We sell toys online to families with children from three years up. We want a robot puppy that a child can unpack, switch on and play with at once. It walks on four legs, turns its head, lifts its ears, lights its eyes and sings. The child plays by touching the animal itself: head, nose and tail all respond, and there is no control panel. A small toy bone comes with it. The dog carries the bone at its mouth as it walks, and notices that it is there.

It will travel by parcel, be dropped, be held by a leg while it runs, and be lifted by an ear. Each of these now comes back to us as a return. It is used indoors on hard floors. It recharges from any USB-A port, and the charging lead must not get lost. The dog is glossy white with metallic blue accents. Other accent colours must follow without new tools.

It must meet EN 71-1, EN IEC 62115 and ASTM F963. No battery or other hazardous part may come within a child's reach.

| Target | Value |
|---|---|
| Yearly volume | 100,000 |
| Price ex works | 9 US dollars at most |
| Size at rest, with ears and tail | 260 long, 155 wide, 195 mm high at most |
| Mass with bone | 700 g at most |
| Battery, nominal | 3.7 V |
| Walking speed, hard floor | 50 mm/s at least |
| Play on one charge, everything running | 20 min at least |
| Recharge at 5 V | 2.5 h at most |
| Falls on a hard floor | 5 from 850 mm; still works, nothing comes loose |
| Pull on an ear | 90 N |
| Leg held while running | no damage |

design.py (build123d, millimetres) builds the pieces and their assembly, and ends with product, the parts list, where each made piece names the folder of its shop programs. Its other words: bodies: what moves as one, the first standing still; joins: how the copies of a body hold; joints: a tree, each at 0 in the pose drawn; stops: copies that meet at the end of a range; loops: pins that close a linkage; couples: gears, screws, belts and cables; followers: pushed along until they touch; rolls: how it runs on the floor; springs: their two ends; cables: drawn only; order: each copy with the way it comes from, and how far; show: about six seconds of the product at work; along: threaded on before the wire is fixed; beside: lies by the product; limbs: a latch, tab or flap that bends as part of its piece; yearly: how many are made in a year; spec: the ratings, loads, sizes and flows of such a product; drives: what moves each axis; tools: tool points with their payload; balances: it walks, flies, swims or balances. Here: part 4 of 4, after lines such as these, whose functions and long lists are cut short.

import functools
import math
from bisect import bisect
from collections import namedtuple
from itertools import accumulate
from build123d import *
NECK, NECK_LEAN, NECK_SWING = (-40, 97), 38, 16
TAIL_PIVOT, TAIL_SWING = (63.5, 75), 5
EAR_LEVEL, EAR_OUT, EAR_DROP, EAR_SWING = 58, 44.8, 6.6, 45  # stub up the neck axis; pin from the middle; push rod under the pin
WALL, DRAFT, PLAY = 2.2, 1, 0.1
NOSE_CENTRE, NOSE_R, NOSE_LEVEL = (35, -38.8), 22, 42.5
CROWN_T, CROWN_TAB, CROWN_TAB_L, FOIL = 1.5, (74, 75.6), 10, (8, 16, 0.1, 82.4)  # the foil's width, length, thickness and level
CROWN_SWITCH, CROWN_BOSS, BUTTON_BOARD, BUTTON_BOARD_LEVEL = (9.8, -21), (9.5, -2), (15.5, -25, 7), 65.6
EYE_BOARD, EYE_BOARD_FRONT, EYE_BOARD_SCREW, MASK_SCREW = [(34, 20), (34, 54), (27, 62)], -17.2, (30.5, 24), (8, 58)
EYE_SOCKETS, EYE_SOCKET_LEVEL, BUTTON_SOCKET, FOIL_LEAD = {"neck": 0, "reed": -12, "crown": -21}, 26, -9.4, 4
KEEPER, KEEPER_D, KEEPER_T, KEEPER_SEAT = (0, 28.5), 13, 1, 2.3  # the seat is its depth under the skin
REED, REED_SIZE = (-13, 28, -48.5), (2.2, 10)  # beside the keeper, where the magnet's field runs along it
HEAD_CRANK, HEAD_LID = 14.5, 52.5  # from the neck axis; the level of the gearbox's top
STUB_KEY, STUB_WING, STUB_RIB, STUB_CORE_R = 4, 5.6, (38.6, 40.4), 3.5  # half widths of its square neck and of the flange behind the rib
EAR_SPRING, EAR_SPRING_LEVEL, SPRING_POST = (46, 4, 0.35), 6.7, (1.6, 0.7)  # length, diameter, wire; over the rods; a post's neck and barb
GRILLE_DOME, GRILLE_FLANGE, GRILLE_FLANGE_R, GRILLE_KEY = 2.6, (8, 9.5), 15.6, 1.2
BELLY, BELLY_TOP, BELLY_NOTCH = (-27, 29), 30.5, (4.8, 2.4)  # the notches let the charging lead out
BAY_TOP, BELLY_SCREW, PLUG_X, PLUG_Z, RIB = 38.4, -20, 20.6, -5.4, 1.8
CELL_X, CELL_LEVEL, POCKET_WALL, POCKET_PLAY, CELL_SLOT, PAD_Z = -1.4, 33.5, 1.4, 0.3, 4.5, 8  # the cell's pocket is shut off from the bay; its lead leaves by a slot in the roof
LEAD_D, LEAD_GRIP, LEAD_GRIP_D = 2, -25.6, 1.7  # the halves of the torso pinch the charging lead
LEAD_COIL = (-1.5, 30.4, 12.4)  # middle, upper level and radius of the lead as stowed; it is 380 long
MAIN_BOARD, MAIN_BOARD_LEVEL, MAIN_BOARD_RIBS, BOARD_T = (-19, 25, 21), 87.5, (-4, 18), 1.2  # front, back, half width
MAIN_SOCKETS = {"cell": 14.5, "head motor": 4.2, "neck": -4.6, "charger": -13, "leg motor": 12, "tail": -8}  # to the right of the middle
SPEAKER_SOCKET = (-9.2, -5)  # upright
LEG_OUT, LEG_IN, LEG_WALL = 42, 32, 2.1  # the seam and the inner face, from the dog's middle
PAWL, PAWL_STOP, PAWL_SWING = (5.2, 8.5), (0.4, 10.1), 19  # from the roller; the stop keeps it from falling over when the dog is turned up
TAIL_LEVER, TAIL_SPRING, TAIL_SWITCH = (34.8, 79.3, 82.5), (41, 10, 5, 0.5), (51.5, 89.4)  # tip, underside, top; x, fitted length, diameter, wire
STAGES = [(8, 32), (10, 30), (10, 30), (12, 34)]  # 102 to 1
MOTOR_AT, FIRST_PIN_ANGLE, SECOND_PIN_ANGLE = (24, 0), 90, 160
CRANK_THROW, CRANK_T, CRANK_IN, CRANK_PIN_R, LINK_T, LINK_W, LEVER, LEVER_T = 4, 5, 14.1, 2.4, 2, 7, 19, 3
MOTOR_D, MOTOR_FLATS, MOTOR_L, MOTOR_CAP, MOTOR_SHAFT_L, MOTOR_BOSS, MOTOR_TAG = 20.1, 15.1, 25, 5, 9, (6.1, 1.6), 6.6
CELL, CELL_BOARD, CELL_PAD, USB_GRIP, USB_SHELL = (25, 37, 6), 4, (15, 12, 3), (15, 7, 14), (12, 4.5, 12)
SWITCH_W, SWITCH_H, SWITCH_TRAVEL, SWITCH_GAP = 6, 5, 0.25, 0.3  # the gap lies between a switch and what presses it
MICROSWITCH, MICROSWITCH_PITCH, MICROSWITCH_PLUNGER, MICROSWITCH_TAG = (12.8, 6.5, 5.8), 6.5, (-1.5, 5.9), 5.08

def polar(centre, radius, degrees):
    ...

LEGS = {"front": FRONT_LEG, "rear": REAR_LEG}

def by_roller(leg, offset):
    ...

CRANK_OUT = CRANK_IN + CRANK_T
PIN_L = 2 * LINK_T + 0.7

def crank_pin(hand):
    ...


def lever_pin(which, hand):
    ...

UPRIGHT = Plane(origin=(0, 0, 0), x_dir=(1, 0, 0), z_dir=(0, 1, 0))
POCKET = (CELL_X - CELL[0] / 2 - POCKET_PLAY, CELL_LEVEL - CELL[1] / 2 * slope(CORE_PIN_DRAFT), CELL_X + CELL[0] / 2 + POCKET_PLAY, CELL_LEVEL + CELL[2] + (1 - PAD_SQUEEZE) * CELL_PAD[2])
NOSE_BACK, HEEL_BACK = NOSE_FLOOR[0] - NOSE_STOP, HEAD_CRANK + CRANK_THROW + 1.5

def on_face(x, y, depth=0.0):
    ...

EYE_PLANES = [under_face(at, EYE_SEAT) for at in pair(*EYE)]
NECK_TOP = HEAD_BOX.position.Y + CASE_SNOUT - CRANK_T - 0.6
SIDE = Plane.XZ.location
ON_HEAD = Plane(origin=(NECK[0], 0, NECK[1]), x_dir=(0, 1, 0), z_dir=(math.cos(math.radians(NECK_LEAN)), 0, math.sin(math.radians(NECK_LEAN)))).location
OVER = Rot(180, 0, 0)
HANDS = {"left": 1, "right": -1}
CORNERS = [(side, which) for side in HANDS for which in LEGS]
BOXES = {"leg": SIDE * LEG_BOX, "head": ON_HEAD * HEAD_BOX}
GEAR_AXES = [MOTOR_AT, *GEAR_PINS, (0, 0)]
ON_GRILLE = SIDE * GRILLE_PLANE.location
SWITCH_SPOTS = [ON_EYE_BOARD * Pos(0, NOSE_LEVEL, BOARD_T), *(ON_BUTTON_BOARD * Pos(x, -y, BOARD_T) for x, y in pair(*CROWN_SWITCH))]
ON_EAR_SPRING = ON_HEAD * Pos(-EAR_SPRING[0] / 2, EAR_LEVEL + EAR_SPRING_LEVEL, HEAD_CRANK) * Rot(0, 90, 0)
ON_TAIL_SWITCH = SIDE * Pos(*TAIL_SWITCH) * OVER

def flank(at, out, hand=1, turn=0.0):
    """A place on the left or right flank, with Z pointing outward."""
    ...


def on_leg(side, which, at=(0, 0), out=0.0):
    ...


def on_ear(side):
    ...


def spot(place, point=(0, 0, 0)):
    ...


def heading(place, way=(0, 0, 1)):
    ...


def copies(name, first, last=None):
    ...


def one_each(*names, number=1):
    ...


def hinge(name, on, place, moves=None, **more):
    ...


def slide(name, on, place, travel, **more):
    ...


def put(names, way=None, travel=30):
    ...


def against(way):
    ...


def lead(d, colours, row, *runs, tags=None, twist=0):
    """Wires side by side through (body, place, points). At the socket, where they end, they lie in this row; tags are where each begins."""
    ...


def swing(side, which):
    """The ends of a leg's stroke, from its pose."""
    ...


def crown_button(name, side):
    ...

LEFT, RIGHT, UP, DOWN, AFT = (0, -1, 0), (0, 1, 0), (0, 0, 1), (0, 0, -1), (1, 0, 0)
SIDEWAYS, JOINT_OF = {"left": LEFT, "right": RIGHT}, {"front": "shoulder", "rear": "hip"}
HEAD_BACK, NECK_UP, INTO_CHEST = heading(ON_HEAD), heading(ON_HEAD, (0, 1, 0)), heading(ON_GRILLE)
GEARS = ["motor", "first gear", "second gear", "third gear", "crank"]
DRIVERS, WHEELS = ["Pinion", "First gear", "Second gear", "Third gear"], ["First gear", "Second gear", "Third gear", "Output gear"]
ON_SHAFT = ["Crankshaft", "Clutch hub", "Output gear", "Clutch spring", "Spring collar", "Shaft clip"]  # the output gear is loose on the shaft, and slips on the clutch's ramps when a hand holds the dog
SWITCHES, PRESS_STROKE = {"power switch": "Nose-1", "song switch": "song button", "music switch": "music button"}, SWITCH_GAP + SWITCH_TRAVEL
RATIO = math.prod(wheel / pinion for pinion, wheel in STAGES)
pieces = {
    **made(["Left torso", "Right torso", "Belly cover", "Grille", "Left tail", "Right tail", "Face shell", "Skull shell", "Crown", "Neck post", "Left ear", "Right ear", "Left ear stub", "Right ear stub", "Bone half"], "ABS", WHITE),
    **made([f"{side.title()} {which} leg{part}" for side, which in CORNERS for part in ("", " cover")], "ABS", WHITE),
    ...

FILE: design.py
bodies = {
    "torso": ["Left torso-1"],
    "head": [*one_each("Face shell", "Skull shell", "Visor", "Eye mask", "Eye board", "Keeper", "Reed switch", "Crown", "Touch foil", "Button board", "Left ear stub", "Right ear stub"),
             *one_each("Gear case", "Gear lid", "Motor", "Motor capacitor", number=2), *copies("Case screw", 4, 6), *copies("Gear pin", 4, 6), *copies("Drive screw", 3, 4), *copies("Head screw", 1, 4), *copies("Switch", 1, 3),
             *(copy for name in ("Diffuser", "Eye plate", "Board screw", "Mask screw", "Crown screw") for copy in copies(name, 1, 2))],
    "nose": ["Nose-1", *copies("Nose screw", 1, 2)],
    **{name: [f"Switch button-{n}"] for n, name in enumerate(SWITCHES, 1)},
    "tail": [*one_each("Left tail", "Right tail"), *copies("Tail screw", 1, 2)],
    "tail switch": ["Microswitch plunger-1"],
}
joints = [
    hinge("neck", "torso", ON_HEAD * UPRIGHT.location, "head", range=[-NECK_SWING, NECK_SWING]),
    # The range ends as the switch shuts; pressed harder, the board flexes by 0.55, and then the nose's rim bears on the face
    slide("nose", "head", ON_HEAD * Pos(0, NOSE_LEVEL, NOSE_BACK), PRESS_STROKE),
    *(slide(name, "head", at * Pos(0, 0, 3) * OVER, SWITCH_TRAVEL) for name, at in zip(SWITCHES, SWITCH_SPOTS)),
    hinge("tail", "torso", flank(TAIL_PIVOT, 0, -1), range=[0, TAIL_SWING]),
    slide("tail switch", "torso", ON_TAIL_SWITCH * Pos(*MICROSWITCH_PLUNGER) * Rot(90, 0, 0), 0.7),
]
joins = [
    *([f"{side.title()} {cover}-1", f"{side.title()} torso-1", "glue"] for side in HANDS for cover in ("collar", "chest panel")),
    *([f"{a}-1", f"{b}-1", "glue"] for a, b in (("Cell pad", "Cell"), ("Loudspeaker", "Grille"), ("Visor", "Face shell"), ("Keeper", "Face shell"), ("Reed switch", "Face shell"), ("Touch foil", "Crown"))),
    ["Bone half-1", "Bone half-2", "weld"], ["Magnet-1", "Bone half-1", "glue"], ["Ear cam-1", "Crankshaft-2", "press"], ["Screw retainer-1", "Belly screw-1", "press"],
    ["Switch-1", "Eye board-1", "solder"], ["Switch-2", "Button board-1", "solder"], ["Switch-3", "Button board-1", "solder"],
    *([f"Crank-{k}", f"Crankshaft-{shaft}", "press"] for k, shaft in ((1, 1), (2, 1), (3, 2))),
]
loops, couples, followers, drives, gear_steps, leg_steps = [], [], [], [], {}, []

for n, (box, carrier) in enumerate((("leg", "torso"), ("head", "head")), 1):
    up = heading(BOXES[box])
    on_crank = [*copies("Crank", 1, 2), *copies("Crank screw", 1, 2)] if box == "leg" else ["Crank-3", "Ear cam-1"]
    for name, at, members in zip(GEARS, GEAR_AXES, (["Motor shaft", "Pinion"], ["First gear"], ["Second gear"], ["Third gear"], ON_SHAFT)):
        bodies[f"{box} {name}"] = one_each(*members, number=n) + on_crank * (name == "crank")
        joints.append(hinge(f"{box} {name}", carrier, BOXES[box] * Pos(*at)))
    couples += [{"follows": f"{box} {GEARS[k]}", "drive": f"{box} {GEARS[k + 1]}", "ratio": -STAGES[k][1] / STAGES[k][0], "between": one_each(DRIVERS[k], WHEELS[k], number=n)} for k in (3, 2, 1, 0)]
    joins += [[*one_each(a, b, number=n), "press"] for a, b in (("Pinion", "Motor shaft"), ("Clutch hub", "Crankshaft"))]
    joins.append([*one_each("Motor capacitor", "Motor", number=n), "solder"])
    # 0.7 mN m at the motor's best, through four stages at 90%; the clutch slips at the peak
    drives.append({"joint": f"{box} crank", "by": one_each("Motor", "Motor shaft", number=n), "rated": round(0.0007 * RATIO * 0.9**4, 3), "peak": 0.125, "speed": 620, "brake": False})
    gear_steps[box] = [
        {"group": f"{box} clutch", "steps": [put(f"Crankshaft-{n}"), *(put(f"{name}-{n}", up, 40) for name in ON_SHAFT[1:-1]), put(f"Shaft clip-{n}", heading(BOXES[box], (-1, 0, 0)), 10)]},
        {"group": f"{box} motor", "steps": [put(one_each("Motor", "Motor shaft", number=n)), put(f"Pinion-{n}", up, 10), put(f"Motor capacitor-{n}", against(up), 10)]},
        put(f"Gear case-{n}"), put(copies("Gear pin", 3 * n - 2, 3 * n), up), put(f"@{box} clutch", up, 45), put(f"@{box} motor", up, 45),
        *(put(f"{name}-{n}", up) for name in ("Third gear", "Second gear", "First gear", "Gear lid")), put(copies("Case screw", 3 * n - 2, 3 * n), up, 15)]

for n, (side, which) in enumerate(CORNERS, 1):
    name, shell, out, leg = f"{side} {which}", f"{side.title()} {which} leg", SIDEWAYS[side], LEGS[which]
    disc = f"{side.title()} shoulder disc-1" if which == "front" else f"Hip disc-{n // 2}"
    screws, tyres = copies("Leg screw", 2 * n - 1, 2 * n), copies("Tyre", 2 * n - 1, 2 * n)
    bodies[f"{name} leg"] = [*one_each(shell, f"{shell} cover"), disc, *screws, *one_each("Leg hub", "Lever screw", "Hub screw", "Roller pin", "Pawl pin", number=n)]
    bodies.update({f"{name} link": [f"Link-{n}"], f"{name} roller": [f"Roller-{n}", *tyres], f"{name} pawl": [f"Pawl-{n}"]})
    joints += [hinge(f"{side} {JOINT_OF[which]}", "torso", on_leg(side, which, out=LEG_IN), f"{name} leg", range=swing(side, which)),
               hinge(f"{name} link", "leg crank", SIDE * Pos(*crank_pin(HANDS[side]), HANDS[side] * (CRANK_OUT + PIN_L / 2))),
               hinge(f"{name} roller", f"{name} leg", on_leg(side, which, leg.roller, LEG_OUT)),
               hinge(f"{name} pawl", f"{name} leg", on_leg(side, which, by_roller(leg, PAWL), LEG_OUT), range=[-PAWL_SWING, 0])]
    loops.append({"between": [f"{name} link", f"{name} leg"], "at": spot(flank(lever_pin(which, HANDS[side]), CRANK_OUT + PIN_L / 2, HANDS[side])), "axis": list(LEFT)})
    followers.append({"joint": f"{name} pawl", "between": one_each("Pawl", "Roller", number=n), "toward": 1})
    joins += [[disc, f"{shell}-1", "snap"], *([tyre, f"Roller-{n}", "press"] for tyre in tyres)]
    leg_steps += [
        {"group": f"{name} roller", "steps": [put(f"Roller-{n}"), put(tyres[0], against(out), 8), put(tyres[1], out, 8)]},
        {"group": f"{name} leg", "steps": [put(f"{shell}-1"), put(one_each("Roller pin", "Pawl pin", number=n), against(out)), put(f"@{name} roller", against(out)), put(f"Pawl-{n}", against(out)), put(f"{shell} cover-1", against(out)), put(screws, against(out))]},
        put(f"@{name} leg", out), put(f"Hub screw-{n}", out), put(disc, out, 15)]

ear_steps = []
for n, side in enumerate(HANDS, 1):
    ear, push, along = f"{side.title()} ear-1", f"{side.title()} push rod-1", ON_HEAD * Pos(0, EAR_LEVEL, 0) * Rot(0, -90 * HANDS[side], 0)
    bodies.update({f"{side} ear": [ear, f"Ear pin-{n}"], f"{side} rod": [push]})
    # The range is what the cam gives; by hand an ear goes 2 degrees lower and 10 higher, where it meets the head
    joints += [slide(f"{side} rod", "head", along * Pos(0, 0, STUB_RIB[1]), 2 * CRANK_THROW), hinge(f"{side} ear", "head", on_ear(side) * Rot(0, -90 * HANDS[side], 0), range=[0, EAR_SWING])]
    followers += [{"joint": f"{side} rod", "between": [push, "Ear cam-1"], "toward": 1}, {"joint": f"{side} ear", "between": [ear, push], "toward": -1}]
    joins += [[f"Ear pin-{n}", ear, "press"], [f"Eye plate-{n}", "Eye mask-1", "glue"], [f"Diffuser-{n}", f"Eye plate-{n}", "glue"]]
    ear_steps += [put(ear, SIDEWAYS[side]), put(f"Ear pin-{n}", AFT, 40)]
loops.append({"type": "slot", "between": ["torso", "head crank"], "at": spot(ON_HEAD, (0, NECK_TOP - PIN_L / 2, HEAD_CRANK + CRANK_THROW)), "axis": NECK_UP, "along": HEAD_BACK})
followers.append({"joint": "tail switch", "between": ["Microswitch plunger-1", "Left tail-1"], "toward": -1})
followers += [{"joint": name, "between": [f"Switch button-{n}", presser], "toward": -1} for n, (name, presser) in enumerate(SWITCHES.items(), 1)]

head_steps = [
    {"group": "head drive", "steps": [*gear_steps["head"], put("Crank-3", against(NECK_UP), 10), put("Ear cam-1", NECK_UP, 10)]},
    *({"group": f"eye {n}", "steps": [put(f"Eye plate-{n}"), put(f"Diffuser-{n}", heading(ON_HEAD * seat.location, (0, 0, -1)), 5)]} for n, seat in enumerate(EYE_PLANES, 1)),
    {"group": "eyes", "steps": [put("Eye mask-1"), *(put(f"@eye {n}", against(HEAD_BACK)) for n in (1, 2)),
                                {"group": "eye board", "steps": [put("Eye board-1"), put(one_each("Switch", "Switch button"), against(HEAD_BACK), 10)]}, put("@eye board", HEAD_BACK), put(copies("Mask screw", 1, 2), HEAD_BACK, 15)]},
    {"group": "crown", "steps": [put("Crown-1"), put("Touch foil-1", against(NECK_UP)),
                                 {"group": "button board", "steps": [put("Button board-1"), *(put(one_each("Switch", "Switch button", number=n), NECK_UP, 10) for n in (2, 3))]}, put("@button board", against(NECK_UP)), put(copies("Crown screw", 1, 2), against(NECK_UP), 15)]},
    {"group": "face", "steps": [put("Face shell-1"), put("Keeper-1", HEAD_BACK, 70), put("Reed switch-1", HEAD_BACK, 70), put("Nose-1", against(HEAD_BACK), 45), put(copies("Nose screw", 1, 2), HEAD_BACK, 60), put("Visor-1", HEAD_BACK, 60), put("@eyes", HEAD_BACK, 60), put(copies("Board screw", 1, 2), HEAD_BACK), put("@crown", HEAD_BACK, 40)]},
    {"group": "left rod", "steps": [put("Left push rod-1"), put("Left ear stub-1", LEFT, 20)]},
    {"group": "right rod", "steps": [put("Right push rod-1"), put("Right ear stub-1", RIGHT, 20)]},
    put("Skull shell-1"), put("@head drive", against(HEAD_BACK), 50), put(copies("Drive screw", 3, 4), against(HEAD_BACK)),
    *(put(f"@{side} rod", against(HEAD_BACK), 40) for side in HANDS), put("Ear spring-1", against(HEAD_BACK)), put("Neck post-1", against(HEAD_BACK), 40),
    # The motor's lead and the eye board's are threaded down the neck post, and drawn through as the face comes on
    put("@face", against(HEAD_BACK), 60), put(copies("Head screw", 1, 4), HEAD_BACK, 40)]

order = [
    {"group": "head", "steps": head_steps},
    {"group": "leg drive", "steps": [*gear_steps["leg"], put("Drive frame-1", RIGHT, 25), put("Crank-1", LEFT, 10), put("Crank-2", RIGHT, 10), put(copies("Axle", 1, 2), RIGHT, 70),
                                     *(put(f"{name}-{n}", SIDEWAYS[side]) for name in ("Leg hub", "Link", "Lever screw") for n, (side, _) in enumerate(CORNERS, 1)), put("Crank screw-1", LEFT), put("Crank screw-2", RIGHT)]},
    {"group": "grille", "steps": [put("Grille-1"), put("Loudspeaker-1", INTO_CHEST, 10)]},
    {"group": "tail", "steps": [put("Left tail-1"), put("Right tail-1", RIGHT), put(copies("Tail screw", 1, 2), RIGHT), put("Tail spring-1", UP, 10)]},
    {"group": "cell", "steps": [put("Cell-1"), put("Cell pad-1", UP, 10)]},
    # The left half lies open in a nest: each lead is plugged into the main board as its unit goes in, and the charging lead is laid in its grip
    put("Left torso-1"), put("@cell", RIGHT, 50), put("@leg drive", RIGHT, 60), put(copies("Drive screw", 1, 2), RIGHT, 60), put(["Main board-1", "Nut-1"], RIGHT, 50), put("@grille", RIGHT),
    {"put": ["@tail"], "path": [[0, 5, 0], [10, 0, 0], [0, 50, 0]]}, put(one_each("Microswitch", "Microswitch plunger"), RIGHT, 50), put("@head", RIGHT, 110),
    put("Right torso-1", RIGHT, 90), put(copies("Torso screw", 1, 5), RIGHT, 50),
    *(put(one_each(f"{side.title()} collar", f"{side.title()} rump"), way, 70) for side, way in SIDEWAYS.items()),
    put("Rump screw-1", LEFT, 15), put("Rump screw-2", RIGHT, 15), *(put(f"{side.title()} chest panel-1", [-math.cos(math.radians(41)), 0, -math.sin(math.radians(41))], 40) for side in HANDS),
    *leg_steps, put("USB plug-1", DOWN, 25),
    {"group": "belly cover", "steps": [put("Belly cover-1"), put("Screw retainer-1", UP, 10)]},
    {"put": ["@belly cover"], "turn": {"at": [BELLY[1], 0, BELLY_TOP - 2], "axis": list(LEFT), "angle": 12}, "path": [[-2.4, 0, -0.7], [0, 0, -20]]}, put("Belly screw-1", DOWN, 25),
    *ear_steps,
    {"group": "bone", "steps": [put("Bone half-1"), put("Magnet-1", UP, 15), put("Bone half-2", UP, 15)]}, put("@bone", UP)]

ON_TOP, BEHIND_EYES = MAIN_BOARD_LEVEL + BOARD_T + 1.7, EYE_BOARD_FRONT + BOARD_T + 2.5  # the mouths of the sockets
MOTOR_END = (*MOTOR_AT, -MOTOR_L - 2.6)
MOTOR_TAGS = [(MOTOR_AT[0] + s * MOTOR_TAG, *MOTOR_END[1:]) for s in (-1, 1)]
REED_TAGS = [(REED[0] + s * (REED_SIZE[1] / 2 + 2), *REED[1:]) for s in (-1, 1)]
SWITCH_TAGS = [(x, -4.5, 0) for x in (-MICROSWITCH_TAG, 0)]
TWIN, CELL_WIRES = ["red", "black"], ["red", "black", "white"]


def main_socket(name, end=0):
    return MAIN_BOARD[end], ON_TOP, -MAIN_SOCKETS[name]


def eye_socket(name):
    return EYE_SOCKETS[name], EYE_SOCKET_LEVEL, BEHIND_EYES


def stowed_lead():
    """Two turns inward, and two outward under them."""
    (middle, level, radius), pitch = LEAD_COIL, LEAD_D + 2 * PLAY
    turns = [(polar((middle, 0), radius - pitch * (2 - abs(k / 8 - 2)), -90 - 45 * k), level - pitch * min(max(k / 4 - 3.5, 0), 1)) for k in range(33)]
    return [(x, y, z) for (x, z), y in turns]


cables = [
    *lead(1.3, CELL_WIRES, RIGHT, ("torso", SIDE, [(POCKET[0] + 1 + CELL_SLOT / 2, CELL_LEVEL + CELL[2] - 0.6, CELL[1] / 2 - 2.5), (POCKET[0] + 1 + CELL_SLOT / 2, 46, 15.5), (-15, 55, 10), (-24, 62, -1), (-32, 69, -8), (-34, 80, -12), (-28, 88.5, -14), main_socket("cell")])),
    *lead(LEAD_D, ["black"], RIGHT, ("torso", SIDE, [(PLUG_X, 34.7, PLUG_Z - USB_GRIP[2] / 2), (19.2, 33.7, -16.3), (15.2, 31.4, -17.3), (9, 30.3, -15.6), *stowed_lead(), (-11, 28.6, -12.8), (-19, 28.2, -10.8), (-24.2, 30, -6), (LEAD_GRIP, 34, -1),
                                                     (LEAD_GRIP, BAY_TOP, 0), (LEAD_GRIP, 44, 0), (-29.5, 52, 3), (-36, 63, 8), (-36.5, 76, 11), (-32, 86, 12.5), (-25, 90, 13), main_socket("charger")])),
    *lead(1, TWIN, RIGHT, ("torso", BOXES["leg"], [MOTOR_END]), ("torso", SIDE, [(25, 64, -27.2), (27.3, 68, -25), (29, 70.2, -20.6), (29, 73.2, -16.2), (30, 78.5, -13.2), (32.8, 84, -11.5), (30.5, 89, -12), main_socket("leg motor", 1)]), tags=MOTOR_TAGS),
    *lead(0.8, TWIN, RIGHT, ("torso", ON_GRILLE, [(0, -8.9, GRILLE_FLANGE[1] + 3.9)]), ("torso", SIDE, [(-43, 51, 2), (-32, 58, 3), (-20, 68, 7), (-19.5, 79, 8), (-25, 86, 9), (-24, 93, 8.5), (-16, 95, 6), (-10.5, 95.8, 5), (SPEAKER_SOCKET[0], ON_TOP + 2, -SPEAKER_SOCKET[1])])),
    *lead(0.8, ["blue", "black"], RIGHT, ("torso", ON_TAIL_SWITCH, [SWITCH_TAGS[0]]), ("torso", SIDE, [(42.5, 96.2, 3), (36.6, 95.9, 4.5), (33.8, 91.9, 6.5), (30.2, 90.3, 7.5), main_socket("tail", 1)]), tags=SWITCH_TAGS),
    *lead(0.8, ["red", "black", "green", "blue"], RIGHT, ("head", ON_HEAD, [eye_socket("neck"), (-0.5, 24, -6), (-2, NECK_TOP - 5, 0)]), ("torso", ON_HEAD, [(-2, 0, 0)]), ("torso", SIDE, [(-34.5, 89.5, 2.3), (-30, 87.5, 3.2), (-24.5, 89.7, 4.4), main_socket("neck")])),
    *lead(1, TWIN, RIGHT, ("head", BOXES["head"], [MOTOR_END]), ("head", ON_HEAD, [(23.5, 10.5, 6), (20, 13, -2), (15, 20, -6), (9, 24.5, -4.5), (4, 22, -1), (2.5, NECK_TOP - 6, 0)]), ("torso", ON_HEAD, [(2.5, 0, 0)]),
          ("torso", SIDE, [(-34.5, 89.5, -2.5), (-30, 87.5, -3.2), (-24.5, 89.7, -4), main_socket("head motor")]), tags=MOTOR_TAGS),
    *lead(0.8, ["red", "black", "white", "grey", "brown"], RIGHT, ("head", ON_HEAD, [(-BUTTON_BOARD[0], BUTTON_BOARD_LEVEL + 1.7, BUTTON_SOCKET), (-21.5, 64, -9), (-23, 54, -8), (-22, 38, -5), (-21, 28, -7), eye_socket("crown")])),
    *lead(0.8, ["green", "black"], RIGHT, ("head", ON_HEAD, [REED_TAGS[0], (-13, 23, -36), (-12, 17.6, -25), (-12, 16.5, -15), (-12, 19.3, -7.7), (-12, 24.6, -8), eye_socket("reed")]), tags=REED_TAGS),
    *lead(0.8, ["white"], RIGHT, ("head", ON_HEAD, [(0, FOIL[3] - 0.5, FOIL_LEAD - 1), (0, 75, FOIL_LEAD + 0.5), (0, BUTTON_BOARD_LEVEL + 0.4, FOIL_LEAD)])),
]

product = {
    "name": "Robot puppy",
    "yearly": 100000,
    "pieces": pieces,
    "bodies": bodies,
    "joins": joins,
    "joints": joints,
    "loops": loops,
    "couples": couples,
    "followers": followers,
    "stops": [{"joint": "tail", "at": 0, "between": ["Left tail-1", "Left torso-1"]}, {"joint": "tail", "at": TAIL_SWING, "between": ["Left tail-1", "Left torso-1"]},
              {"joint": "nose", "at": 0, "between": ["Nose screw-1", "Face shell-1"]}, *({"joint": name, "at": SWITCH_TRAVEL, "between": one_each("Switch button", "Switch", number=n)} for n, name in enumerate(SWITCHES, 1))],
    # The range ends as the switch shuts; pressed harder, button and board flex further, until the button's post meets the shelf
    "limbs": [crown_button("song button", -1), crown_button("music button", 1)],
    "springs": [{"copy": "Tail spring-1", "from": ["tail", [TAIL_SPRING[0], 0, TAIL_LEVER[2]]], "to": ["torso", [TAIL_SPRING[0], 0, TAIL_LEVER[2] + TAIL_SPRING[1]]]},
                {"copy": "Ear spring-1", "from": ["right rod", spot(ON_EAR_SPRING)], "to": ["left rod", spot(ON_EAR_SPRING, (0, 0, EAR_SPRING[0]))]}],
    # Supply: the cell gives 3.0 to 4.2 V and 3 A through its XH plug; the USB lead gives 5 V and 0.28 A to the charger; on main and eye board a regulator gives 3 V and 0.25 A to the chips.
    # Leg motor: transistor Q1 of the main board. Head motor: Q2, its lead running through the neck. Each has 2 ohm and a PH plug of 2 A, and takes 0.5 A, 0.9 A as its clutch slips, and 1.9 A stalled; it starts at half duty. A capacitor lies across its tags.
    # Loudspeaker: the bridge amplifier U5, 0.5 W, by its own lead. Tail switch: an input, by its own lead. Tilt and shake switches: on the main board.
    # Ten eye lamps, nose switch, reed switch, crown buttons and touch foil: each on a pin of the eye board's controller, which takes 0.1 A and talks to the main board through the neck.
    # There is no stop button, brake, encoder or fan: the nose turns the transistors off and puts the controller to sleep.
    "cables": cables,
    "rolls": {"along": [-1, 0, 0], "wheels": [[f"{side} {which} roller", *copies("Tyre", 2 * n - 1, 2 * n)] for n, (side, which) in enumerate(CORNERS, 1)]},
    "drives": drives,
    "tools": [{"on": "Face shell-1", "at": spot(ON_HEAD, on_face(*KEEPER)[0]), "payload_kg": 0.016}],  # the bone, which its magnet holds with 1.7 N
    "balances": True,  # it waddles: at each stride it rocks by 3 degrees from two feet on to a third
    "beside": [*copies("Bone half", 1, 2), "Magnet-1"],
    "order": order,
    "show": [{"move": {"nose": PRESS_STROKE}, "seconds": 0.2}, {"move": {"nose": 0}, "light": True, "seconds": 0.2},
             {"move": {"leg crank": 1080, "head crank": 720, "roll": 140}, "seconds": 4.8, "steady": True},
             {"move": {"tail": TAIL_SWING}, "seconds": 0.4}, {"move": {"tail": 0}, "seconds": 0.4}],
    "spec": {"grams": 620, "volts": 3.7},
}
